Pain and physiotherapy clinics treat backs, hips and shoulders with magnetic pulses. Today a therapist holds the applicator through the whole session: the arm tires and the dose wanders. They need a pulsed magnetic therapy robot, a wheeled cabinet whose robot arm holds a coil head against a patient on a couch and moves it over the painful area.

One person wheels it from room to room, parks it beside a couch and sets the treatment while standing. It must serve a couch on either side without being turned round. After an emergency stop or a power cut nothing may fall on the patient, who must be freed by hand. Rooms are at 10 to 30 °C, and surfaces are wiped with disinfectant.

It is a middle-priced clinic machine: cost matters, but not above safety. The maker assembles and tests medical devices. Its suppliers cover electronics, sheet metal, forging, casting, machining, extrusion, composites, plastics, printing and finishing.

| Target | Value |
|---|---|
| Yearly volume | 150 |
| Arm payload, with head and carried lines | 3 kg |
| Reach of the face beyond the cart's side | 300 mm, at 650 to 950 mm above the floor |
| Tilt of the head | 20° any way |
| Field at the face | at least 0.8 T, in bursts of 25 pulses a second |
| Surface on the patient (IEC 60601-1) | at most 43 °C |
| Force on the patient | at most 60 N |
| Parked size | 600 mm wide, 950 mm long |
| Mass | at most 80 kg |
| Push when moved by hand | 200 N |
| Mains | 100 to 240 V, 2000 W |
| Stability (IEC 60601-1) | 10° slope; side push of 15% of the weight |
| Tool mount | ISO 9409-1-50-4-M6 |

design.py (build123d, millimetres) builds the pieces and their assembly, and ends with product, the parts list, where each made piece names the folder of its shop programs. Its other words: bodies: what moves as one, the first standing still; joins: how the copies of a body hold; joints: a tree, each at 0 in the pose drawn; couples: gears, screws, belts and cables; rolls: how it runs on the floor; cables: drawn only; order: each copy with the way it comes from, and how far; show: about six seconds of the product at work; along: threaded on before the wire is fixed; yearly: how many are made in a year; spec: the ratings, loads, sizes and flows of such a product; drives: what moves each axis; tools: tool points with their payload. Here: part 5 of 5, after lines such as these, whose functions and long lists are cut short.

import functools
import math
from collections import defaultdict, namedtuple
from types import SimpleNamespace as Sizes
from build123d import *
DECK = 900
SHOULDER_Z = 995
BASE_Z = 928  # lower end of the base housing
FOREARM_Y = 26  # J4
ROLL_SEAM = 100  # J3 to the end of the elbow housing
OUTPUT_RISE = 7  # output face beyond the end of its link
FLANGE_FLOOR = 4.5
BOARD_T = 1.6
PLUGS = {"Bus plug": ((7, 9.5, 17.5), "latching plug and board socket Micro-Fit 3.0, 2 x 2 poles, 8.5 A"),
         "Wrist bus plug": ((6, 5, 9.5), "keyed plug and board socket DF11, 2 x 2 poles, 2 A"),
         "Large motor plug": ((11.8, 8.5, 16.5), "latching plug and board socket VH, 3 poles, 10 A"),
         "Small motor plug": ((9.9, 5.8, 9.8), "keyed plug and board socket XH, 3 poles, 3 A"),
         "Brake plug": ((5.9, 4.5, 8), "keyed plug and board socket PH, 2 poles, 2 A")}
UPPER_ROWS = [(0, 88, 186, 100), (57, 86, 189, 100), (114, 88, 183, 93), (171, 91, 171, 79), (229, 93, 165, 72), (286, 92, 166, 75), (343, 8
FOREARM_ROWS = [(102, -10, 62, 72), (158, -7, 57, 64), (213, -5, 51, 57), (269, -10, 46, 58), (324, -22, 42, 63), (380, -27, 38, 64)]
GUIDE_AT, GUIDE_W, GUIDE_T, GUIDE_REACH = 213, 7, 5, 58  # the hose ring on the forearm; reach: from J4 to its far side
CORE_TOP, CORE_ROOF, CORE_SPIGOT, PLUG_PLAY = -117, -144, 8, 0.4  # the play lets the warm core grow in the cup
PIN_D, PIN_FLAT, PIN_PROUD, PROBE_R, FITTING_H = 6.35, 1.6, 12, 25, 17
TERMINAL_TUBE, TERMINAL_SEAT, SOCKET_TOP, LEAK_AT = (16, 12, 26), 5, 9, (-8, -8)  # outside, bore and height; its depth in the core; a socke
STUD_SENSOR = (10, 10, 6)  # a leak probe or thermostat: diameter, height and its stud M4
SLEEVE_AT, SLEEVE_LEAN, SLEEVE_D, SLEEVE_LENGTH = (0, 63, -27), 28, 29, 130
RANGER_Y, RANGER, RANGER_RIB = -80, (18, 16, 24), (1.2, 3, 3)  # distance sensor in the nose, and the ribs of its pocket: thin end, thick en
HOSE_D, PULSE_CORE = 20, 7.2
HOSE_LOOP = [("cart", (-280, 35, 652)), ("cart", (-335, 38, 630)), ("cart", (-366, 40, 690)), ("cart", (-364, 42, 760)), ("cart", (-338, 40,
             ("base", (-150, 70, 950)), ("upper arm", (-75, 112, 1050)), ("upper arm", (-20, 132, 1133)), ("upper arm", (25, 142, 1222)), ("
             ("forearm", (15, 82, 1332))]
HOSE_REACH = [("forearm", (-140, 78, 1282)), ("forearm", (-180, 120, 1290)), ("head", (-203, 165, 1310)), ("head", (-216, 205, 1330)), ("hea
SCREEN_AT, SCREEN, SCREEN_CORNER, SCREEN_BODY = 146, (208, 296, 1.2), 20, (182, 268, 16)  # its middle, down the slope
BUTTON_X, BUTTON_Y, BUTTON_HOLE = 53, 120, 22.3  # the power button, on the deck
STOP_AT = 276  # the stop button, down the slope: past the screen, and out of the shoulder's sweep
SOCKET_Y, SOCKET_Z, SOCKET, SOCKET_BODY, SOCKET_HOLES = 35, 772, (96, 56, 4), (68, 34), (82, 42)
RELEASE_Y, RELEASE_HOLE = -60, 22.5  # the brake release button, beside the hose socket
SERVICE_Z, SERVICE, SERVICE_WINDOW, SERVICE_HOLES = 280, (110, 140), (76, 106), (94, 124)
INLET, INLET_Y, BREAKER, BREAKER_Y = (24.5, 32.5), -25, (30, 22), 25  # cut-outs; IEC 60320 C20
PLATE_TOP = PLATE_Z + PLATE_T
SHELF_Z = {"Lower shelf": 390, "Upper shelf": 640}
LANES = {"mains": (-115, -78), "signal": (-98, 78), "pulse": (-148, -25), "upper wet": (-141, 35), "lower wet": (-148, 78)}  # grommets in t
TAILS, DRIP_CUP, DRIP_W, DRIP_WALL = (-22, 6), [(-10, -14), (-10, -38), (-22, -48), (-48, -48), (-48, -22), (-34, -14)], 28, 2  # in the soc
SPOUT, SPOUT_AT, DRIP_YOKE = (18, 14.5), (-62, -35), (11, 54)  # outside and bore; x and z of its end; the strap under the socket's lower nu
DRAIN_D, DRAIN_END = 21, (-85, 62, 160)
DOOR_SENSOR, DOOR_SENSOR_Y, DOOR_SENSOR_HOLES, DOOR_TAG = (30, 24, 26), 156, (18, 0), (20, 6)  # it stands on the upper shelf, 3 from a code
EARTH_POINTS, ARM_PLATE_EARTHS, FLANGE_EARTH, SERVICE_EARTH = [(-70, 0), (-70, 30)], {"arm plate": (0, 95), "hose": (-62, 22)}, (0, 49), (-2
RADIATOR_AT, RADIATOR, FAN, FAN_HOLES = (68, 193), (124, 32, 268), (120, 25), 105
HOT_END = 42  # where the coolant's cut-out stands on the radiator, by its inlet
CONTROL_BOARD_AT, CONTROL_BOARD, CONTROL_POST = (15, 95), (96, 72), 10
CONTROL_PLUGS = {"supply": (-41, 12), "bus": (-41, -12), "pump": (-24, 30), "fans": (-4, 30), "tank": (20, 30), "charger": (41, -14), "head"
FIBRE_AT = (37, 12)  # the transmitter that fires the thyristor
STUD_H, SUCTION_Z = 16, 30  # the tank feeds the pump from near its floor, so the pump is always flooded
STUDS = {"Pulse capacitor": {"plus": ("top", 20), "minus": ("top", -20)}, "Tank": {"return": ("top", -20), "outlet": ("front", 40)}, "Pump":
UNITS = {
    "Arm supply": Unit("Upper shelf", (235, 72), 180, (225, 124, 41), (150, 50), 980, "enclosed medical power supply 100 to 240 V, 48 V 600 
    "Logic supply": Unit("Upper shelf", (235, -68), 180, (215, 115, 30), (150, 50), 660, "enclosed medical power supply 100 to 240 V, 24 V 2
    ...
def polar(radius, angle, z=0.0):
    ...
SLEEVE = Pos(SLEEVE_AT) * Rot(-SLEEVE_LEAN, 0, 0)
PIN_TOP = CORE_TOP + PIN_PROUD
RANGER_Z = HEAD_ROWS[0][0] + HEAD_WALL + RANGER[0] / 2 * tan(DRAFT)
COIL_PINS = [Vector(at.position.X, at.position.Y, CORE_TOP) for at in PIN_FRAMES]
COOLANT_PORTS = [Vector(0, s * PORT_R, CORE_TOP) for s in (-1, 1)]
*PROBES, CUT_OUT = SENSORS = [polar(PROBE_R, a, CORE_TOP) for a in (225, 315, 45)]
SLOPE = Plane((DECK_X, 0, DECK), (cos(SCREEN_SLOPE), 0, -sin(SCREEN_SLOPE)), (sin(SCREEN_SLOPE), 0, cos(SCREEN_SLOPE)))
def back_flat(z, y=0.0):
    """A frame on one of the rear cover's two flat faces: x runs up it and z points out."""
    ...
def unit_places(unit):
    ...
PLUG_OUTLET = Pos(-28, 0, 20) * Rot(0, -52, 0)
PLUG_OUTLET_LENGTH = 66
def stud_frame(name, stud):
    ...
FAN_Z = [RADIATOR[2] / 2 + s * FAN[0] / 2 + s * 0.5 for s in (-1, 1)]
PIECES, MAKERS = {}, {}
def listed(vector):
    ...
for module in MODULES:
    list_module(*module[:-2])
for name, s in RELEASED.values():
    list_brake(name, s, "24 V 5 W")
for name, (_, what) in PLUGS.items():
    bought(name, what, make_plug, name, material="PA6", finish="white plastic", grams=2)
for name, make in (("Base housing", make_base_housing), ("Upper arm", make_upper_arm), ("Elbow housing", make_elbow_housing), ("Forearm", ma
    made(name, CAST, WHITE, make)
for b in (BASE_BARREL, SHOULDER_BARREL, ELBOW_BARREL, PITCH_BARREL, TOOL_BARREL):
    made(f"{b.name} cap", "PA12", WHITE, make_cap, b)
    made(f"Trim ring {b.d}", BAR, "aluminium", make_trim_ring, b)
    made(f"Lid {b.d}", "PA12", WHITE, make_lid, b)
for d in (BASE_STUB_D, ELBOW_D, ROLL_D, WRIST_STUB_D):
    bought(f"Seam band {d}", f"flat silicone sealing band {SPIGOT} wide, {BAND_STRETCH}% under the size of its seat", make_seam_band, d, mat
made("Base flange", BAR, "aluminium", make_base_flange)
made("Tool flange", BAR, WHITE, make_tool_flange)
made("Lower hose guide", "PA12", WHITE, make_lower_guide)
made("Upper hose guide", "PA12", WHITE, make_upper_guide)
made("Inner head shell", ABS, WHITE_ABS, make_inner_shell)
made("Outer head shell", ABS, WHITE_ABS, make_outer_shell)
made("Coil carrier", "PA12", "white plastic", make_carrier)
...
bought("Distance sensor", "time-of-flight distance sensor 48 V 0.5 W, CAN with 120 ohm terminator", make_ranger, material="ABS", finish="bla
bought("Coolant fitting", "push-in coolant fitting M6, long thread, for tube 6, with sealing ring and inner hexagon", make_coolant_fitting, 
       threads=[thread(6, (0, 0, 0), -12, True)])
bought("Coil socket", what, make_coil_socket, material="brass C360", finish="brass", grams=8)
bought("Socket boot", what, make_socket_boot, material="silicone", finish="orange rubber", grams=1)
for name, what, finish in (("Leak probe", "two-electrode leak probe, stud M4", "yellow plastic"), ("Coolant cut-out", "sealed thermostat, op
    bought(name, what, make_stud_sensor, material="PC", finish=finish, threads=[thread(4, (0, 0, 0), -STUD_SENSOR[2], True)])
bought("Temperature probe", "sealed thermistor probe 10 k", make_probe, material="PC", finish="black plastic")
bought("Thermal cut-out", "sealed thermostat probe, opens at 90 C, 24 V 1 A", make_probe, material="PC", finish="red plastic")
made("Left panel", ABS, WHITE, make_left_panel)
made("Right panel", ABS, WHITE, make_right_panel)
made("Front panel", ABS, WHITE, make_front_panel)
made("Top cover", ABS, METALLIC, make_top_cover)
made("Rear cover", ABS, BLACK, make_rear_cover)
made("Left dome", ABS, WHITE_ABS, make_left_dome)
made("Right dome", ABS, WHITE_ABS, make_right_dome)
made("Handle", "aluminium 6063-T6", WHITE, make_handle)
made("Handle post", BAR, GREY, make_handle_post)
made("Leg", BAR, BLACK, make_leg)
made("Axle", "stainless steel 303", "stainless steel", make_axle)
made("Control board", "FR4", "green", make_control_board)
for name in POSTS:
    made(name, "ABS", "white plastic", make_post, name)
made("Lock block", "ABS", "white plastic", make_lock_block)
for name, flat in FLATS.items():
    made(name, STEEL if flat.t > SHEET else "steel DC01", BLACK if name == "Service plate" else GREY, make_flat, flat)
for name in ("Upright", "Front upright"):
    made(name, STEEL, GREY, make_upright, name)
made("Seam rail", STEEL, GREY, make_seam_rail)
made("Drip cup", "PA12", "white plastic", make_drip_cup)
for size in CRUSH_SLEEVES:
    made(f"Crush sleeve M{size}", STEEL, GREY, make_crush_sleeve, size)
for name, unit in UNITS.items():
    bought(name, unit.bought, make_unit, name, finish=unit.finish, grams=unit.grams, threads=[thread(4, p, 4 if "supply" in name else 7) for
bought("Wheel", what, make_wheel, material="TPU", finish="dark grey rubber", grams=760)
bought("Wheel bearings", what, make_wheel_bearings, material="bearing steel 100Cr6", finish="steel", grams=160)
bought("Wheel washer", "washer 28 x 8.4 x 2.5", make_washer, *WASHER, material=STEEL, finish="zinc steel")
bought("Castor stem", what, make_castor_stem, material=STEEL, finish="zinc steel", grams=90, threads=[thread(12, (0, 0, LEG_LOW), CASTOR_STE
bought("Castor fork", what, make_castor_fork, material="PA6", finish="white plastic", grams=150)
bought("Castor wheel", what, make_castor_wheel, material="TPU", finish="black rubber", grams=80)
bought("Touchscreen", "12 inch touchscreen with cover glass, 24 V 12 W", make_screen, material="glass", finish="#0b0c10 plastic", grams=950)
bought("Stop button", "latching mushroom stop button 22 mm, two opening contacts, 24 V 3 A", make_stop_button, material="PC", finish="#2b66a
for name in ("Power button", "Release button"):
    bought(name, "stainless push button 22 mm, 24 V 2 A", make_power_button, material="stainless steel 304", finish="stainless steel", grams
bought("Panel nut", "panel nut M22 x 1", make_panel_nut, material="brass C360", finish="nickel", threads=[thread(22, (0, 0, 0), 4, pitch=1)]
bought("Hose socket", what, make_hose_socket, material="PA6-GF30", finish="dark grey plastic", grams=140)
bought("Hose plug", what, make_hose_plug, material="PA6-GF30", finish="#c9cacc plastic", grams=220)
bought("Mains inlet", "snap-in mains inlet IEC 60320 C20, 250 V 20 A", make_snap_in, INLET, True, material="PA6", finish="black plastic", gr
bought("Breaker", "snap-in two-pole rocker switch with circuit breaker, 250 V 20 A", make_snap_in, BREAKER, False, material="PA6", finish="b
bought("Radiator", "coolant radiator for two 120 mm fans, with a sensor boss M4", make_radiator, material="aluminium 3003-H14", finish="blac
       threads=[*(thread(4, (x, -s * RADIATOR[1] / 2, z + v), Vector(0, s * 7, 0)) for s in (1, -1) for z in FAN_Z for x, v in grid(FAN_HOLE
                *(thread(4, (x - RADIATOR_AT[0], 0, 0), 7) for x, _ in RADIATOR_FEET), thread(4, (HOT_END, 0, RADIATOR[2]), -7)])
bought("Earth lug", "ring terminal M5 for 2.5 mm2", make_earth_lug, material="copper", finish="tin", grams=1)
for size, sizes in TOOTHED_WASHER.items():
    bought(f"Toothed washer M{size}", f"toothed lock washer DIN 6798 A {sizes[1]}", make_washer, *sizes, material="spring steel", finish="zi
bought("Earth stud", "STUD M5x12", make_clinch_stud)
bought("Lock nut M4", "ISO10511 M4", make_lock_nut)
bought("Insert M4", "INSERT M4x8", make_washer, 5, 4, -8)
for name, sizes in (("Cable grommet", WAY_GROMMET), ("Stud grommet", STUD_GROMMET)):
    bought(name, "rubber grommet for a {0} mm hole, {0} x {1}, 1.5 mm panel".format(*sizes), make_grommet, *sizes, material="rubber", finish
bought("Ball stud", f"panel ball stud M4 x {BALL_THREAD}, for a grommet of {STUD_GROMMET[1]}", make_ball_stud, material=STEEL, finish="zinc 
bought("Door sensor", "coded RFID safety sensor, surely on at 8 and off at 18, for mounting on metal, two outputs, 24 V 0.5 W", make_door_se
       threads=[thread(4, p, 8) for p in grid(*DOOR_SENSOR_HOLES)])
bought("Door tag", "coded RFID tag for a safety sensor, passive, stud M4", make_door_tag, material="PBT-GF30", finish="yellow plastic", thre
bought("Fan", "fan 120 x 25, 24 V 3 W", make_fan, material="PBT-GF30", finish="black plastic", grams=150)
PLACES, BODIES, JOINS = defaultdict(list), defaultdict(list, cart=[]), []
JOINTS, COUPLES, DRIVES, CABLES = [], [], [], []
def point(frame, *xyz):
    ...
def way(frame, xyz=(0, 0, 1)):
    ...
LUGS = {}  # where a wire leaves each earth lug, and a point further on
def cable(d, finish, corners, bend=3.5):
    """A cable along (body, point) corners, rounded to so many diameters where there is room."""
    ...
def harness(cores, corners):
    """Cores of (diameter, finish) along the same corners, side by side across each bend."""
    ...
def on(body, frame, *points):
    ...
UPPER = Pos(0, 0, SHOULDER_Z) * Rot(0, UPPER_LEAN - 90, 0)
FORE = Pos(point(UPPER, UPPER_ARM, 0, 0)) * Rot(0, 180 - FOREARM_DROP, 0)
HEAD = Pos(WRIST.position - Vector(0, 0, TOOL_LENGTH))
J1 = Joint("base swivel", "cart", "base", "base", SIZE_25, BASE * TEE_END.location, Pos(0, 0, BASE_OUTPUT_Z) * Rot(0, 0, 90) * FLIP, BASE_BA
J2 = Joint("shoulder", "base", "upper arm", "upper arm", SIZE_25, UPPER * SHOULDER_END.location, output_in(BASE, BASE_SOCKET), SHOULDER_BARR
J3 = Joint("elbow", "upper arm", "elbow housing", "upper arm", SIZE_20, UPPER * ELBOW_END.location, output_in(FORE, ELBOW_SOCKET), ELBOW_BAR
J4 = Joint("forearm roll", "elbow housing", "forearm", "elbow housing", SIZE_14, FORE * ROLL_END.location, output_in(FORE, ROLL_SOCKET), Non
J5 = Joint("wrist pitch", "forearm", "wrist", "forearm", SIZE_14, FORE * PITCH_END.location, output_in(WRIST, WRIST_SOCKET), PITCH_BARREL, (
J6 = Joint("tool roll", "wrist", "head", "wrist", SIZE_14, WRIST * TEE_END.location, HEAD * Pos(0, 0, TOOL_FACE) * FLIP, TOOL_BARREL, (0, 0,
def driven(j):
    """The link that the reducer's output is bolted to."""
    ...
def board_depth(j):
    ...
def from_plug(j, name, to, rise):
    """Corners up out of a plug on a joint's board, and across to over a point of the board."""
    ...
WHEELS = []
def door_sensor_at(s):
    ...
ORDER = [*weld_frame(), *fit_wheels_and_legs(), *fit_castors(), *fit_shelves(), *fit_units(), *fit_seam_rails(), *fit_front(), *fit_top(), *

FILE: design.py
# ================================================================ cables and hoses but for the head's hose
# Mains, 100 to 240 V 20 A: inlet, two-pole breaker, filter; from there to the arm supply, the logic supply and, through two poles of each contactor in series, the charger.
#   Earth runs from the inlet to its own screw on the frame, and from three more screws to the service plate, the base flange and the hose socket's contact for the hose's screen.
# 48 V 12.5 A: arm supply, both contactors in series, inrush limiter (4.8 A into the drives' 570 uF), arm controller (with the braking resistor and an 8 A fuse), then the bus
#   (two power cores and a twisted CAN pair) from drive board to drive board, and on to the force sensor and the distance sensor.
#   To the elbow the cores are 0.75 mm2; beyond it 0.34 mm2, behind a 2 A fuse on the elbow's board (the wrist takes 1.7 A at most).
#   Each length is a ready lead with a plug at both ends, which passes the hollow joint and is clamped at both ends of its tube. Each drive board has the bridge for its motor (three leads;
#   7, 5.3 or 1.5 A at the lasting torque, and 10, 9 or 3.7 A for a second at the peak), the switch for its brake (two blue leads; pulsed at half duty for the two 24 V coils),
#   and the reader for both its encoder rings. Every CAN node has an 8 MHz crystal; the two end nodes, arm controller and distance sensor, terminate the pair.
# 24 V 8.8 A: logic supply to the computer (which feeds the screen and reads the power button), the arm controller, the safety relay, the release battery and the control board with the leak relay.
#   The control board switches the pump and both fans, sets the charger, and reads the tank's sensors and, through the hose and a filter and clamp each, the head's two probes.
#   It fires the thyristor by a light guide to the trigger unit, and has no wire to the pulse circuit.
# Stop circuit, 24 V, two channels: stop button, both door sensors, the tank's flow switch, the leak relay, the coolant's cut-out and the interlock loop (hose socket, hose, thermal cut-out
#   at the coil) to the safety relay. Each channel drops a contactor (the drives go dead, the brakes close, the charger loses its mains); the trigger unit's supply and the charger's dump relay drop too.
#   A mirror contact of each contactor lies in the relay's feedback loop, so it cannot be reset while one is welded. The computer resets it at a touch on the screen.
#   The leak relay watches the probes in the head's well and on the base plate; its second contact lies in the pump's lead.
# Release, 24 V 1 A: for 20 s after a press on the release button the battery feeds the bus, through the other mirror contact of each contactor. At that voltage the bridges stay off,
#   and only the brakes of the base and the wrist's pitch open. Shoulder and elbow stay braked, so nothing falls: the head is tipped and swung off the patient by hand, with or without mains.
# Pulse: charger, charge resistor, capacitor, thyristor stack with its snubber, hose, coil. 1.5 kV gives 4 kA for one swing of 170 us and 0.9 T at the face; 30 a second in bursts,
#   250 W and 105 A rms on average. While the capacitor is reversed, the resistor limits its current to 13 A, and the reversal diode across the charger's output takes it.
# Coolant, 0.6 l a minute at 0.6 bar: tank, pump, hose, the gap between cup and jacket, hose, radiator, tank. The pulse rate is cut back from 45 C, and the cut-out opens at 50 C.
BUS = [(1.8, "red rubber"), (2, "grey rubber"), (1.8, "black rubber")]
WRIST_BUS = [(1.4, "red rubber"), (1.8, "grey rubber"), (1.4, "black rubber")]
BUS_RISE = 6.2


def through_tube(j, plug, beyond=0):
    """From a plug, through the joint's tube, and out of its output."""
    return [*from_plug(j, plug, Vector(), BUS_RISE), *on(driven(j), j.seat, (0, 0, -OUTPUT_RISE - FLANGE_FLOOR - beyond))]


def past_board(j, plug, under=9):
    """From a plug, down through the notch in the board's edge."""
    x = j.size.bus_notch[0]
    return [*from_plug(j, plug, Vector(x, 0), BUS_RISE), *on(j.housed, j.seat, (x, 0, board_depth(j) - under))]


def limb_middle(body, frame, rows):
    return on(body, frame, *((x, (y0 + y1) / 2, 0) for x, y0, y1, _ in rows))

def wire_arm():
    roll = J4.size.plugs["in"]
    harness(BUS, [*past_board(J1, "on"), *on("base", J1.seat, (46, 0, SHOULDER_Z - BASE_Z)), *through_tube(J2, "in", 1)[::-1]])
    harness(BUS, [*past_board(J2, "on"), *on("upper arm", J2.seat, (80, 0, 65)), *limb_middle("upper arm", UPPER, UPPER_ROWS[3:5]), *on("upper arm", J3.seat, (70, 0, 58)), *past_board(J3, "in")[::-1]])
    harness(WRIST_BUS, [*through_tube(J3, "wrist", 6), *on("elbow housing", J4.seat, (roll.x, roll.y, ROLL_SEAM - 2), (roll.x, roll.y, board_depth(J4) + PLUGS[roll.name][0][2]))])
    harness(WRIST_BUS, [*through_tube(J4, "on", 6), *limb_middle("forearm", FORE, FOREARM_ROWS[1:4]), *on("forearm", J5.seat, (55, 0, 42)), *past_board(J5, "in")[::-1]])
    harness(WRIST_BUS, [*through_tube(J5, "on", 7), *past_board(J6, "in")[::-1]])
    harness(WRIST_BUS, [*through_tube(J6, "on", 9), *on("head", HEAD, (3, 0, -14))])


def wire_head():
    """Leads and tubes are plugged through the carrier's windows while the outer shell is off."""
    ends = [*((PULSE_CORE, "orange rubber", Vector(p.X, p.Y, PIN_TOP + SOCKET_TOP)) for p in COIL_PINS), *((6, "blue plastic", p + Vector(0, 0, FITTING_H)) for p in COOLANT_PORTS),
            *((2, "grey rubber", p + Vector(0, 0, 5)) for p in PROBES), *((1.4, "red rubber", CUT_OUT + Vector(x, 0, 5)) for x in (-1, 1)), (2, "yellow rubber", Vector(*LEAK_AT, CORE_TOP + STUD_SENSOR[1]))]
    # Place in the hose, straight run, and height of the last bend
    lays = [((4.2, 0), 14, -70), ((-4.2, 0), 14, -70), ((0, -5), 12, -64), ((0, 5), 20, -88), ((-5, -6), 8, -52), ((5, -6), 8, -52), ((4.5, 7), 24, -95), ((6.3, 6), 24, -95), ((-5, 6.5), 24, -90)]
    for (d, finish, end), (p, straight, z) in zip(ends, lays):
        cable(d, finish, on("head", HEAD, point(SLEEVE, *p, -12), point(SLEEVE, *p, -12 - straight), (end.X, end.Y, z), end), 3.1)
    cable(3, "grey rubber", on("head", HEAD, (-3, 0, -14), (-3, 0, -40), (0, RANGER_Y, -56), (0, RANGER_Y, RANGER_Z + RANGER[2])))


def lay_hose():
    # A bought hybrid lead: two pulse cores of 16 mm2, whose 25 W a metre go into the two coolant tubes that they lie against, screened pairs for probes and interlock, and an outer screen.
    plug, sleeve_top, eye = back_flat(SOCKET_Z, SOCKET_Y) * PLUG_OUTLET, HEAD * SLEEVE * Pos(0, 0, SLEEVE_LENGTH), FORE * Pos(GUIDE_AT, FOREARM_Y + GUIDE_REACH - 13, 0)
    through = [("cart", point(plug, 0, 0, PLUG_OUTLET_LENGTH), way(plug)), *((body, Vector(p), None) for body, p in HOSE_LOOP), ("forearm", eye.position, J4.axis),
               *((body, Vector(p), None) for body, p in HOSE_REACH), ("head", sleeve_top.position, -way(SLEEVE)), ("head", point(HEAD * SLEEVE, 0, 0, -12), -way(SLEEVE))]
    headings = [heading or (through[k + 1][1] - at).normalized() + (at - through[k - 1][1]).normalized() for k, (_, at, heading) in enumerate(through)]
    CABLES.append({"d": HOSE_D, "finish": "#b4b5b7 rubber", "through": [[body, listed(at), listed(heading.normalized())] for (body, at, _), heading in zip(through, headings)]})


def on_unit(name, *xyz, copy=0):
    return point(unit_places(UNITS[name])[copy], *xyz)


def terminal(name, across=0, copy=0):
    """Where a lead stands on a unit's terminal strip, or on a named stud or hose tail."""
    length, _, height = UNITS[name].size
    return on_unit(name, point(stud_frame(name, across), 0, 0, STUD_H) if name in STUDS else (length / 2 - 7, across, height / 2), copy=copy)


def run(d, finish, start, *more):
    """A run in the cabinet. A point is a corner; ("z", 700) goes on along one axis to that value; the last point is reached along the axes that are left."""
    corners = [Vector(start)]
    for move in more:
        corners.append(Vector(*(move[1] if axis == move[0] else v for axis, v in zip("xyz", corners[-1]))) if isinstance(move, tuple) and isinstance(move[0], str) else Vector(move))
    cable(d, finish, [("cart", p) for p in corners])


def over(d, finish, a, b, z, *between):
    """Up from one terminal, across at height z, and down on to another."""
    run(d, finish, a, ("z", z), *((x, y, z) for x, y in between), (b.X, b.Y, z), b)


def wire_cart():
    mains, plus, signal, pulse, coolant, green = "grey rubber", "red rubber", "black rubber", "orange rubber", "blue plastic", "green rubber"
    low, high, t = SHELF_Z["Lower shelf"], SHELF_Z["Upper shelf"], terminal
    service, socket = back_flat(SERVICE_Z), back_flat(SOCKET_Z, SOCKET_Y)
    board = Vector(*CONTROL_BOARD_AT, low + CONTROL_POST + BOARD_T + 10)

    def plug(name):
        return board + Vector(CONTROL_PLUGS[name])

    def behind(frame, x, y, depth):
        return point(frame, x, y, -depth)

    def lane(name, angle, z):
        """A place in one of the grommets of the shelves; those between the six inner ones lie further out."""
        return Vector(*LANES[name], z) + polar(12.5 if name == "signal" and angle % 60 else 9, angle)

    def riser(name, angle, d, finish, a, z0, b, z1):
        """From a terminal on one level, through a shelf, to a terminal on another."""
        run(d, finish, a, ("z", z0), lane(name, angle, z0), ("z", z1), (b.X, b.Y, z1), b)

    def to_socket(x, y):
        return ("z", high + 45), behind(socket, x, y, 70), behind(socket, x, y, 14)

    def from_leak_relay(across, rise, angle):
        return t("Leak relay", across), ("z", low + rise), ("y", 95), lane("signal", angle, low + rise)

    def to_relay(across):
        end, z = t("Safety relay", across), high + 124 + across
        return ("z", z), (end.X, end.Y, z), end

    run(7, mains, behind(service, -4, INLET_Y, 26), behind(service, -4, INLET_Y, 52), behind(service, -4, BREAKER_Y, 52), behind(service, -4, BREAKER_Y, 26))
    run(7, mains, behind(service, 8, BREAKER_Y + 4, 26), behind(service, 8, BREAKER_Y + 4, 55), lane("mains", 90, 345), ("z", low + 70), t("Mains filter", 10) + Vector(0, 0, 50), t("Mains filter", 10))
    run(4, green, behind(service, 6, INLET_Y - 8, 26), behind(service, 6, INLET_Y - 8, 80), LUGS["mains"][1] + Vector(-6, 0, 100), *LUGS["mains"][::-1])
    run(3, green, *LUGS["service plate"], behind(service, 6, SERVICE_EARTH[1], 70), LUGS["frame"][1] + Vector(0, 0, 100), *LUGS["frame"][::-1])
    run(3, green, *LUGS["flange"], LUGS["flange"][1] - Vector(0, 0, 30), LUGS["arm plate"][1] - Vector(0, 0, 20), *LUGS["arm plate"][::-1])
    run(3, green, *LUGS["hose"], behind(socket, 29, 0, 45), behind(socket, 29, 0, 14))
    feed = [on_unit("Mains filter", -34, y, 40) for y in (-15, 0, 15)]
    run(7, mains, t("Contactor", -14, 1), ("z", high + 150), lane("mains", 18, high + 150), ("z", low + 200), (115, -85, low + 200), t("Charger", 35) + Vector(0, 0, 150), t("Charger", 35))
    for start, angle, end, z in ((feed[0], 162, t("Contactor", 14), high + 140), (feed[1], 306, t("Arm supply", 45), high + 110), (feed[2], 234, t("Logic supply", 40), high + 118)):
        run(6, mains, start, ("z", low + 110), lane("mains", angle, low + 170), ("z", z), (end.X, end.Y, z), end)
    for d, finish, across in ((6, mains, -14), (5, plus, -7), (3, plus, -2)):
        over(d, finish, t("Contactor", across), t("Contactor", -across, 1), high + 92 - across)
    over(5, plus, t("Arm supply", -20), t("Contactor", 7), high + 116, (80, 100))
    over(5, plus, t("Contactor", -7, 1), t("Inrush limiter", 6), high + 100)
    over(5, plus, t("Inrush limiter", -6), t("Arm controller", -34), high + 78, (125, 95))
    over(3, plus, t("Arm controller", -15), t("Braking resistor"), high + 65)
    harness(BUS, [*through_tube(J1, "in", 80), ("cart", t("Arm controller") + Vector(0, 0, 110)), ("cart", t("Arm controller"))])
    over(4, plus, t("Logic supply", -5), t("Computer"), high + 66)
    over(3, plus, t("Logic supply", -20), t("Arm controller", 15), high + 74)
    over(3, plus, t("Logic supply", 10), t("Safety relay", -15), high + 100)
    over(4, signal, t("Computer", -34), t("Arm controller", 34), high + 56)
    run(3, signal, t("Computer", 25), *to_relay(-10))
    for copy, across in ((0, -5), (1, -7.5)):  # a coil and a mirror contact each
        over(3, signal, t("Safety relay", across), t("Contactor", -2.5 * copy, copy), high + 128 + 4 * copy)
    riser("signal", 0, 4, plus, t("Logic supply", -40), high + 94, plug("supply"), low + 75)
    riser("signal", 300, 3, signal, t("Computer", -18), high + 84, plug("bus"), low + 90)
    run(3, signal, t("Charger", 50), ("z", low + 185), (115, -90, low + 185), lane("signal", 240, low + 185), *to_relay(0))
    for s, across in ((1, 5), (-1, 10)):
        over(3, signal, point(door_sensor_at(s), 0, 0, DOOR_SENSOR[2]), t("Safety relay", across), high + 106 - 4 * s, (200, s * 60))
    run(3, signal, behind(socket, 2, -11, 14), behind(socket, 2, -11, 85), t("Safety relay", -12.5) + Vector(0, 0, 90), t("Safety relay", -12.5))
    run(3, signal, on_unit("Tank", 50, -30, 130), ("z", 310), lane("signal", 30, 310), *to_relay(12.5))
    run(3, plus, t("Trigger unit", 12), ("z", low + 160), lane("signal", 90, low + 160), *to_relay(2.5))
    release = back_flat(SOCKET_Z, RELEASE_Y)
    run(3, plus, t("Release battery", 10), ("z", 235), (-30, -60, 235), lane("signal", 210, 235), ("z", high + 50), behind(release, -4, 0, 55), behind(release, -4, 0, 30))
    run(3, plus, behind(release, 4, 0, 30), behind(release, 4, 0, 60), t("Contactor", 3.5) + Vector(0, 0, 100), t("Contactor", 3.5))
    over(3, plus, t("Contactor", -4.5, 1), t("Arm controller", -25), high + 94)
    run(3, plus, t("Release battery", -10), ("z", 245), (-30, -60, 245), lane("signal", 270, 245), ("z", high + 88), t("Logic supply", -30) + Vector(0, 0, 73), t("Logic supply", -30))
    run(4, signal, point(SLOPE.location, STOP_AT, 0, -40), ("z", high + 150), (60, -85, high + 150), t("Safety relay", 15) + Vector(0, 0, 105), t("Safety relay", 15))
    run(3, signal, (BUTTON_X, BUTTON_Y, DECK - 30), ("z", high + 160), t("Computer", 16) + Vector(0, 0, 137.5), t("Computer", 16))
    run(6, signal, point(SLOPE.location, SCREEN_AT, -60, -SCREEN_BODY[2]), ("z", high + 142), t("Computer", 34) + Vector(0, 0, 119.5), t("Computer", 34))

    over(4, pulse, t("Charger", -20), t("Charge resistor", 12), low + 125, (78, -98))
    over(4, pulse, t("Charge resistor", -12), t("Pulse capacitor", "plus") + Vector(3, 0, 0), low + 192)
    over(4, pulse, t("Charger", -40), t("Pulse capacitor", "minus") + Vector(3, 0, 0), low + 192)
    for s in (1, -1):
        over(4, pulse, t("Charger", -30 + 5 * s), t("Reversal diode", 4 * s), low + 112 + 3 * s)
        over(4, pulse, t("Thyristor stack", -12 + 4 * s), t("Snubber", -6 * s), low + 120 + 5 * s)
    over(PULSE_CORE, pulse, t("Pulse capacitor", "plus"), t("Thyristor stack", 25), low + 205)
    run(PULSE_CORE, pulse, t("Thyristor stack"), ("z", low + 190), (-60, 10, low + 190), lane("pulse", 90, low + 190), *to_socket(20, 8))
    run(PULSE_CORE, pulse, t("Pulse capacitor", "minus"), ("z", low + 207), lane("pulse", 270, low + 207), *to_socket(20, -8))
    fibre = board + Vector(CONTROL_BOARD[0] / 2, FIBRE_AT[1], -6)
    run(2.2, "black plastic", fibre, ("x", 75), ("z", low + 125), (120, 80, low + 125), t("Trigger unit") + Vector(0, 0, 107), t("Trigger unit"))
    over(4, pulse, t("Trigger unit", -12), t("Thyristor stack", -30), low + 112)
    over(3, signal, plug("charger"), t("Charger", -50), low + 120, (90, 30))
    run(4, signal, plug("head"), ("z", low + 105), lane("signal", 120, low + 105), *to_socket(10, 0))
    over(3, signal, plug("pump"), t("Leak relay", 8), low + 70)
    run(3, signal, *from_leak_relay(4, 76, 300), ("z", 215), on_unit("Pump", 40, 0, 215 - PLATE_TOP), on_unit("Pump", 40, 0, 70))
    run(2, "yellow rubber", *from_leak_relay(0, 70, 150), ("z", PLATE_TOP + 30), (*DRAIN_END[:2], PLATE_TOP + 22), ("z", PLATE_TOP + STUD_SENSOR[1]))
    run(2, "yellow rubber", *from_leak_relay(-3, 82, 180), *to_socket(2, 11))
    over(3, signal, Vector(RADIATOR_AT[0] + HOT_END, RADIATOR_AT[1], PLATE_TOP + RADIATOR[2] + STUD_SENSOR[1]), t("Leak relay", -8), low + 72)
    run(3, signal, *from_leak_relay(-5.5, 98, 60), *to_relay(7.5))
    riser("signal", 240, 3, signal, plug("tank"), low + 55, on_unit("Tank", 50, -45, 130), 300)
    for k, z in enumerate(FAN_Z):
        fan = Vector(RADIATOR_AT[0] - FAN[0] / 2, RADIATOR_AT[1] - RADIATOR[1] / 2 - FAN[1] / 2, PLATE_TOP + z + 45)
        run(2.5, signal, plug("fans") + Vector(0, 3 * k, 0), ("z", low + 34 + 3 * k), lane("signal", 60 * k, low + 34 + 3 * k), ("z", fan.Z), (-25, 90, fan.Z), ("y", fan.Y), fan)

    ports = [Vector(RADIATOR_AT[0] + RADIATOR[0] / 2, RADIATOR_AT[1], PLATE_TOP + z) for z in (15, RADIATOR[2] - 15)]
    run(6, coolant, t("Tank", "outlet"), t("Pump", "inlet"))
    run(6, coolant, ports[0], ("x", 160), ("z", 285), t("Tank", "return") + Vector(0, 0, 285 - t("Tank", "return").Z), t("Tank", "return"))
    end, spout = Vector(DRAIN_END), behind(socket, SPOUT_AT[0], 0, -SPOUT_AT[1])
    drain = [Vector(*LANES["upper wet"], high + 20), Vector(*LANES["upper wet"], high - 60), Vector(*LANES["lower wet"], low + 60), Vector(*LANES["lower wet"], low - 70), end + Vector(0, 0, 50)]
    run(DRAIN_D, "clear", spout, *drain, end)  # a silicone sleeve, pushed over the spout; both tubes lie in it
    for s, onward in ((-1, [("x", -10), ("z", 215), t("Pump", "outlet") + Vector(0, 0, 215 - t("Pump", "outlet").Z), t("Pump", "outlet")]), (1, [("x", 168), ("z", ports[1].Z), ("y", ports[1].Y), ports[1]])):
        aside = Vector(0, s * 3.3, 0)
        run(6, coolant, behind(socket, TAILS[0], s * TAILS[1], 14), behind(socket, TAILS[0], s * 3.3, -SPOUT_AT[1]), *(p + aside for p in drain), end + aside - Vector(0, 0, 25), *onward)


wire_arm()
wire_head()
lay_hose()
wire_cart()


def copies(name):
    piece = MAKERS[name]()
    return [at * piece for at in PLACES[name]]


if __name__ == "__main__":
    assembly = Compound(children=[
        *copies("Motor case 25"),  # Motor case 25
        *copies("Bearing shield 25"),  # Bearing shield 25
        *copies("Rotor shaft 25"),  # Rotor shaft 25
        *copies("Cable tube 25"),  # Cable tube 25
        *copies("Output flange 25"),  # Output flange 25
        *copies("Large drive board"),  # Large drive board
        *copies("Large cable clamp"),  # Large cable clamp
        *copies("Large cable bush"),  # Large cable bush
        *copies("Large shaft seal"),  # Large shaft seal
        *copies("Large tube seal"),  # Large tube seal
        *copies("Case seal 25"),  # Case seal 25
        *copies("Stator 25"),  # Stator 25
        *copies("Rotor 25"),  # Rotor 25
        *copies("Reducer housing 25"),  # Reducer housing 25
        *copies("Reducer output 25"),  # Reducer output 25
        *copies("Wave generator 25"),  # Wave generator 25
        *copies("Large bearing outer ring"),  # Large bearing outer ring
        *copies("Large bearing inner ring"),  # Large bearing inner ring
        *copies("Large tube bush"),  # Large tube bush
        *copies("Large brake"),  # Large brake
        *copies("Large brake disc"),  # Large brake disc
        *copies("Large motor encoder ring"),  # Large motor encoder ring
        *copies("Large output encoder ring"),  # Large output encoder ring
        *copies("Large encoder reader"),  # Large encoder reader
        *copies("Motor case 20"),  # Motor case 20
        *copies("Bearing shield 20"),  # Bearing shield 20
        *copies("Rotor shaft 20"),  # Rotor shaft 20
        *copies("Cable tube 20"),  # Cable tube 20
        *copies("Output flange 20"),  # Output flange 20
        *copies("Elbow cable clamp"),  # Elbow cable clamp
        *copies("Elbow cable bush"),  # Elbow cable bush
        *copies("Case seal 20"),  # Case seal 20
        *copies("Stator 20"),  # Stator 20
        *copies("Rotor 20"),  # Rotor 20
        *copies("Reducer housing 20"),  # Reducer housing 20
        *copies("Reducer output 20"),  # Reducer output 20
        *copies("Wave generator 20"),  # Wave generator 20
        *copies("Elbow brake"),  # Elbow brake
        *copies("Elbow brake disc"),  # Elbow brake disc
        *copies("Motor case 14"),  # Motor case 14
        *copies("Bearing shield 14"),  # Bearing shield 14
        *copies("Rotor shaft 14"),  # Rotor shaft 14
        *copies("Cable tube 14"),  # Cable tube 14
        *copies("Output flange 14"),  # Output flange 14
        *copies("Small drive board"),  # Small drive board
        *copies("Small cable clamp"),  # Small cable clamp
        *copies("Small cable bush"),  # Small cable bush
        *copies("Small shaft seal"),  # Small shaft seal
        *copies("Small tube seal"),  # Small tube seal
        *copies("Case seal 14"),  # Case seal 14
        *copies("Stator 14"),  # Stator 14
        *copies("Rotor 14"),  # Rotor 14
        *copies("Reducer housing 14"),  # Reducer housing 14
        *copies("Reducer output 14"),  # Reducer output 14
        *copies("Wave generator 14"),  # Wave generator 14
        *copies("Small bearing outer ring"),  # Small bearing outer ring
        *copies("Small bearing inner ring"),  # Small bearing inner ring
        *copies("Small tube bush"),  # Small tube bush
        *copies("Small brake"),  # Small brake
        *copies("Small brake disc"),  # Small brake disc
        *copies("Small motor encoder ring"),  # Small motor encoder ring
        *copies("Small output encoder ring"),  # Small output encoder ring
        *copies("Small encoder reader"),  # Small encoder reader
        *copies("Base brake"),  # Base brake
        *copies("Base brake disc"),  # Base brake disc
        *copies("Pitch brake"),  # Pitch brake
        *copies("Pitch brake disc"),  # Pitch brake disc
        *copies("Bus plug"),  # Bus plug
        *copies("Wrist bus plug"),  # Wrist bus plug
        *copies("Large motor plug"),  # Large motor plug
        *copies("Small motor plug"),  # Small motor plug
        *copies("Brake plug"),  # Brake plug
        *copies("Base housing"),  # Base housing
        *copies("Upper arm"),  # Upper arm
        *copies("Elbow housing"),  # Elbow housing
        *copies("Forearm"),  # Forearm
        *copies("Wrist housing"),  # Wrist housing
        *copies("Base cap"),  # Base cap
        *copies("Trim ring 110"),  # Trim ring 110
        *copies("Lid 110"),  # Lid 110
        *copies("Shoulder cap"),  # Shoulder cap
        *copies("Elbow cap"),  # Elbow cap
        *copies("Trim ring 90"),  # Trim ring 90
        *copies("Lid 90"),  # Lid 90
        *copies("Wrist cap"),  # Wrist cap
        *copies("Trim ring 72"),  # Trim ring 72
        *copies("Lid 72"),  # Lid 72
        *copies("Tool joint cap"),  # Tool joint cap
        *copies("Seam band 102"),  # Seam band 102
        *copies("Seam band 86"),  # Seam band 86
        *copies("Seam band 72"),  # Seam band 72
        *copies("Seam band 68"),  # Seam band 68
        *copies("Base flange"),  # Base flange
        *copies("Tool flange"),  # Tool flange
        *copies("Lower hose guide"),  # Lower hose guide
        *copies("Upper hose guide"),  # Upper hose guide
        *copies("Inner head shell"),  # Inner head shell
        *copies("Outer head shell"),  # Outer head shell
        *copies("Coil carrier"),  # Coil carrier
        *copies("Coil jacket"),  # Coil jacket
        *copies("Coil core"),  # Coil core
        *copies("Terminal tube"),  # Terminal tube
        *copies("Head face"),  # Head face
        *copies("Face foam"),  # Face foam
        *copies("Coil"),  # Coil
        *copies("Coil pin"),  # Coil pin
        *copies("Head collar"),  # Head collar
        *copies("Head rim"),  # Head rim
        *copies("Coil cup"),  # Coil cup
        *copies("Coil pad"),  # Coil pad
        *copies("Cup liner"),  # Cup liner
        *copies("Turn tape"),  # Turn tape
        *copies("Potting"),  # Potting
        *copies("Jacket seal"),  # Jacket seal
        *copies("Cup seal"),  # Cup seal
        *copies("Well seal"),  # Well seal
        *copies("Hose sleeve"),  # Hose sleeve
        *copies("Cable tie"),  # Cable tie
        *copies("Clamp tie"),  # Clamp tie
        *copies("Force sensor"),  # Force sensor
        *copies("Distance sensor"),  # Distance sensor
        *copies("Coolant fitting"),  # Coolant fitting
        *copies("Coil socket"),  # Coil socket
        *copies("Socket boot"),  # Socket boot
        *copies("Leak probe"),  # Leak probe
        *copies("Coolant cut-out"),  # Coolant cut-out
        *copies("Temperature probe"),  # Temperature probe
        *copies("Thermal cut-out"),  # Thermal cut-out
        *copies("Left panel"),  # Left panel
        *copies("Right panel"),  # Right panel
        *copies("Front panel"),  # Front panel
        *copies("Top cover"),  # Top cover
        *copies("Rear cover"),  # Rear cover
        *copies("Left dome"),  # Left dome
        *copies("Right dome"),  # Right dome
        *copies("Handle"),  # Handle
        *copies("Handle post"),  # Handle post
        *copies("Leg"),  # Leg
        *copies("Axle"),  # Axle
        *copies("Control board"),  # Control board
        *copies("Side post"),  # Side post
        *copies("Facet post"),  # Facet post
        *copies("Hook post"),  # Hook post
        *copies("Front post"),  # Front post
        *copies("Deck post"),  # Deck post
        *copies("Screen post"),  # Screen post
        *copies("Lock block"),  # Lock block
        *copies("Base plate"),  # Base plate
        *copies("Arm plate"),  # Arm plate
        *copies("Axle hanger"),  # Axle hanger
        *copies("Service plate"),  # Service plate
        *copies("Air duct"),  # Air duct
        *copies("Hook rail"),  # Hook rail
        *copies("Lower shelf"),  # Lower shelf
        *copies("Upper shelf"),  # Upper shelf
        *copies("Upright"),  # Upright
        *copies("Front upright"),  # Front upright
        *copies("Seam rail"),  # Seam rail
        *copies("Drip cup"),  # Drip cup
        *copies("Crush sleeve M8"),  # Crush sleeve M8
        *copies("Crush sleeve M6"),  # Crush sleeve M6
        *copies("Arm supply"),  # Arm supply
        *copies("Logic supply"),  # Logic supply
        *copies("Computer"),  # Computer
        *copies("Arm controller"),  # Arm controller
        *copies("Safety relay"),  # Safety relay
        *copies("Contactor"),  # Contactor
        *copies("Inrush limiter"),  # Inrush limiter
        *copies("Braking resistor"),  # Braking resistor
        *copies("Charger"),  # Charger
        *copies("Reversal diode"),  # Reversal diode
        *copies("Thyristor stack"),  # Thyristor stack
        *copies("Snubber"),  # Snubber
        *copies("Trigger unit"),  # Trigger unit
        *copies("Pulse capacitor"),  # Pulse capacitor
        *copies("Charge resistor"),  # Charge resistor
        *copies("Leak relay"),  # Leak relay
        *copies("Mains filter"),  # Mains filter
        *copies("Tank"),  # Tank
        *copies("Pump"),  # Pump
        *copies("Release battery"),  # Release battery
        *copies("Wheel"),  # Wheel
        *copies("Wheel bearings"),  # Wheel bearings
        *copies("Wheel washer"),  # Wheel washer
        *copies("Castor stem"),  # Castor stem
        *copies("Castor fork"),  # Castor fork
        *copies("Castor wheel"),  # Castor wheel
        *copies("Touchscreen"),  # Touchscreen
        *copies("Stop button"),  # Stop button
        *copies("Power button"),  # Power button
        *copies("Release button"),  # Release button
        *copies("Panel nut"),  # Panel nut
        *copies("Hose socket"),  # Hose socket
        *copies("Hose plug"),  # Hose plug
        *copies("Mains inlet"),  # Mains inlet
        *copies("Breaker"),  # Breaker
        *copies("Radiator"),  # Radiator
        *copies("Earth lug"),  # Earth lug
        *copies("Toothed washer M5"),  # Toothed washer M5
        *copies("Toothed washer M6"),  # Toothed washer M6
        *copies("Earth stud"),  # Earth stud
        *copies("Lock nut M4"),  # Lock nut M4
        *copies("Insert M4"),  # Insert M4
        *copies("Cable grommet"),  # Cable grommet
        *copies("Stud grommet"),  # Stud grommet
        *copies("Ball stud"),  # Ball stud
        *copies("Door sensor"),  # Door sensor
        *copies("Door tag"),  # Door tag
        *copies("Fan"),  # Fan
        *copies("Screw M8x16"),  # Screw M8x16
        *copies("Screw M8x45"),  # Screw M8x45
        *copies("Standoff M3x10"),  # Standoff M3x10
        *copies("Nut M3"),  # Nut M3
        *copies("Screw M3x6"),  # Screw M3x6
        *copies("Screw M4x6"),  # Screw M4x6
        *copies("Washer M4"),  # Washer M4
        *copies("Screw M4x8"),  # Screw M4x8
        *copies("Screw M4x10"),  # Screw M4x10
        *copies("Screw M4x30"),  # Screw M4x30
        *copies("Screw M5x8"),  # Screw M5x8
        *copies("Washer M5"),  # Washer M5
        *copies("Tapping screw 4.2x9.5"),  # Tapping screw 4.2x9.5
        *copies("Screw M6x40"),  # Screw M6x40
        *copies("Tapping screw 4.2x13"),  # Tapping screw 4.2x13
        *copies("Tapping screw 4.2x19"),  # Tapping screw 4.2x19
        *copies("Dowel 6x16"),  # Dowel 6x16
        *copies("Screw M8x35"),  # Screw M8x35
        *copies("Dowel 4x8"),  # Dowel 4x8
        *copies("Dowel 3x12"),  # Dowel 3x12
        *copies("Screw M4x12"),  # Screw M4x12
        *copies("Screw M3x20"),  # Screw M3x20
        *copies("Standoff M3x20"),  # Standoff M3x20
        *copies("Standoff M3x8"),  # Standoff M3x8
        *copies("Screw M4x20"),  # Screw M4x20
        *copies("Screw M5x12"),  # Screw M5x12
        *copies("Screw M3x10"),  # Screw M3x10
        *copies("Screw M3x16"),  # Screw M3x16
        *copies("Countersunk screw M4x10"),  # Countersunk screw M4x10
        *copies("Dowel 3x8"),  # Dowel 3x8
        *copies("Screw M2.5x20"),  # Screw M2.5x20
        *copies("Standoff M2.5x20"),  # Standoff M2.5x20
        *copies("Standoff M2.5x8"),  # Standoff M2.5x8
        *copies("Screw M2.5x6"),  # Screw M2.5x6
        *copies("Countersunk screw M3x10"),  # Countersunk screw M3x10
        *copies("Countersunk screw M3x8"),  # Countersunk screw M3x8
        *copies("Screw M3x8"),  # Screw M3x8
        *copies("Screw M2.5x8"),  # Screw M2.5x8
        *copies("Screw M2.5x12"),  # Screw M2.5x12
        *copies("Nut M2.5"),  # Nut M2.5
        *copies("Dowel 6x12"),  # Dowel 6x12
        *copies("Tapping screw 2.9x9.5"),  # Tapping screw 2.9x9.5
        *copies("Screw M6x16"),  # Screw M6x16

        *copies("Set screw M4x8"),  # Set screw M4x8
        *copies("Screw M5x16"),  # Screw M5x16
        *copies("Screw M5x10"),  # Screw M5x10
        *copies("Nut M5"),  # Nut M5
        *copies("Button screw M4x12"),  # Button screw M4x12
        *copies("Button screw M4x16"),  # Button screw M4x16
        *copies("Button screw M4x14"),  # Button screw M4x14
        *copies("Countersunk screw M6x25"),  # Countersunk screw M6x25
        *copies("Dowel 6x20"),  # Dowel 6x20
    ])

product = {
    "name": "Pulsed magnetic therapy robot",
    "yearly": 150,
    "pieces": PIECES,
    "bodies": dict(BODIES),
    "joins": JOINS,
    "joints": JOINTS,
    "couples": COUPLES,
    "drives": DRIVES,
    "tools": [{"on": "Tool flange-1", "at": listed(HEAD.position), "payload_kg": 3}],  # the arm's rating, of which the head and its hose take about 2
    "rolls": {"along": [1, 0, 0], "wheels": WHEELS},
    "cables": CABLES,
    "order": ORDER,
    "show": [
        {"move": {"base swivel": 85, "shoulder": -45, "elbow": 40, "wrist pitch": 5}, "seconds": 1.5},
        {"move": {"shoulder": -65, "elbow": 50, "wrist pitch": 15}, "seconds": 0.7},
        {"move": {"forearm roll": 20, "tool roll": 30, "wrist pitch": 30}, "seconds": 0.5},
        {"move": {"forearm roll": -20, "tool roll": -30, "wrist pitch": 0}, "seconds": 0.8},
        {"move": {"shoulder": -45, "elbow": 40, "forearm roll": 0, "tool roll": 0, "wrist pitch": 5}, "seconds": 0.7},
        {"move": {"base swivel": -85}, "seconds": 2.9},
        {"move": {"base swivel": 0, "shoulder": 0, "elbow": 0, "wrist pitch": 0}, "seconds": 1.5},
    ],
    "spec": {"grams": 70000,
             "volts": 230, "watts": 2000, "mates": [["Tool flange-1", "PCD 50"]], "loads": [{"on": "Handle-1", "newtons": 200, "way": [-1, 0, 0]}],
             "flows": [{"of": "water", "bar": 0.6, **{end: listed(point(HEAD, p.X, p.Y, p.Z + FITTING_H - 1)) for end, p in zip(("in", "out"), COOLANT_PORTS)}}]},
}
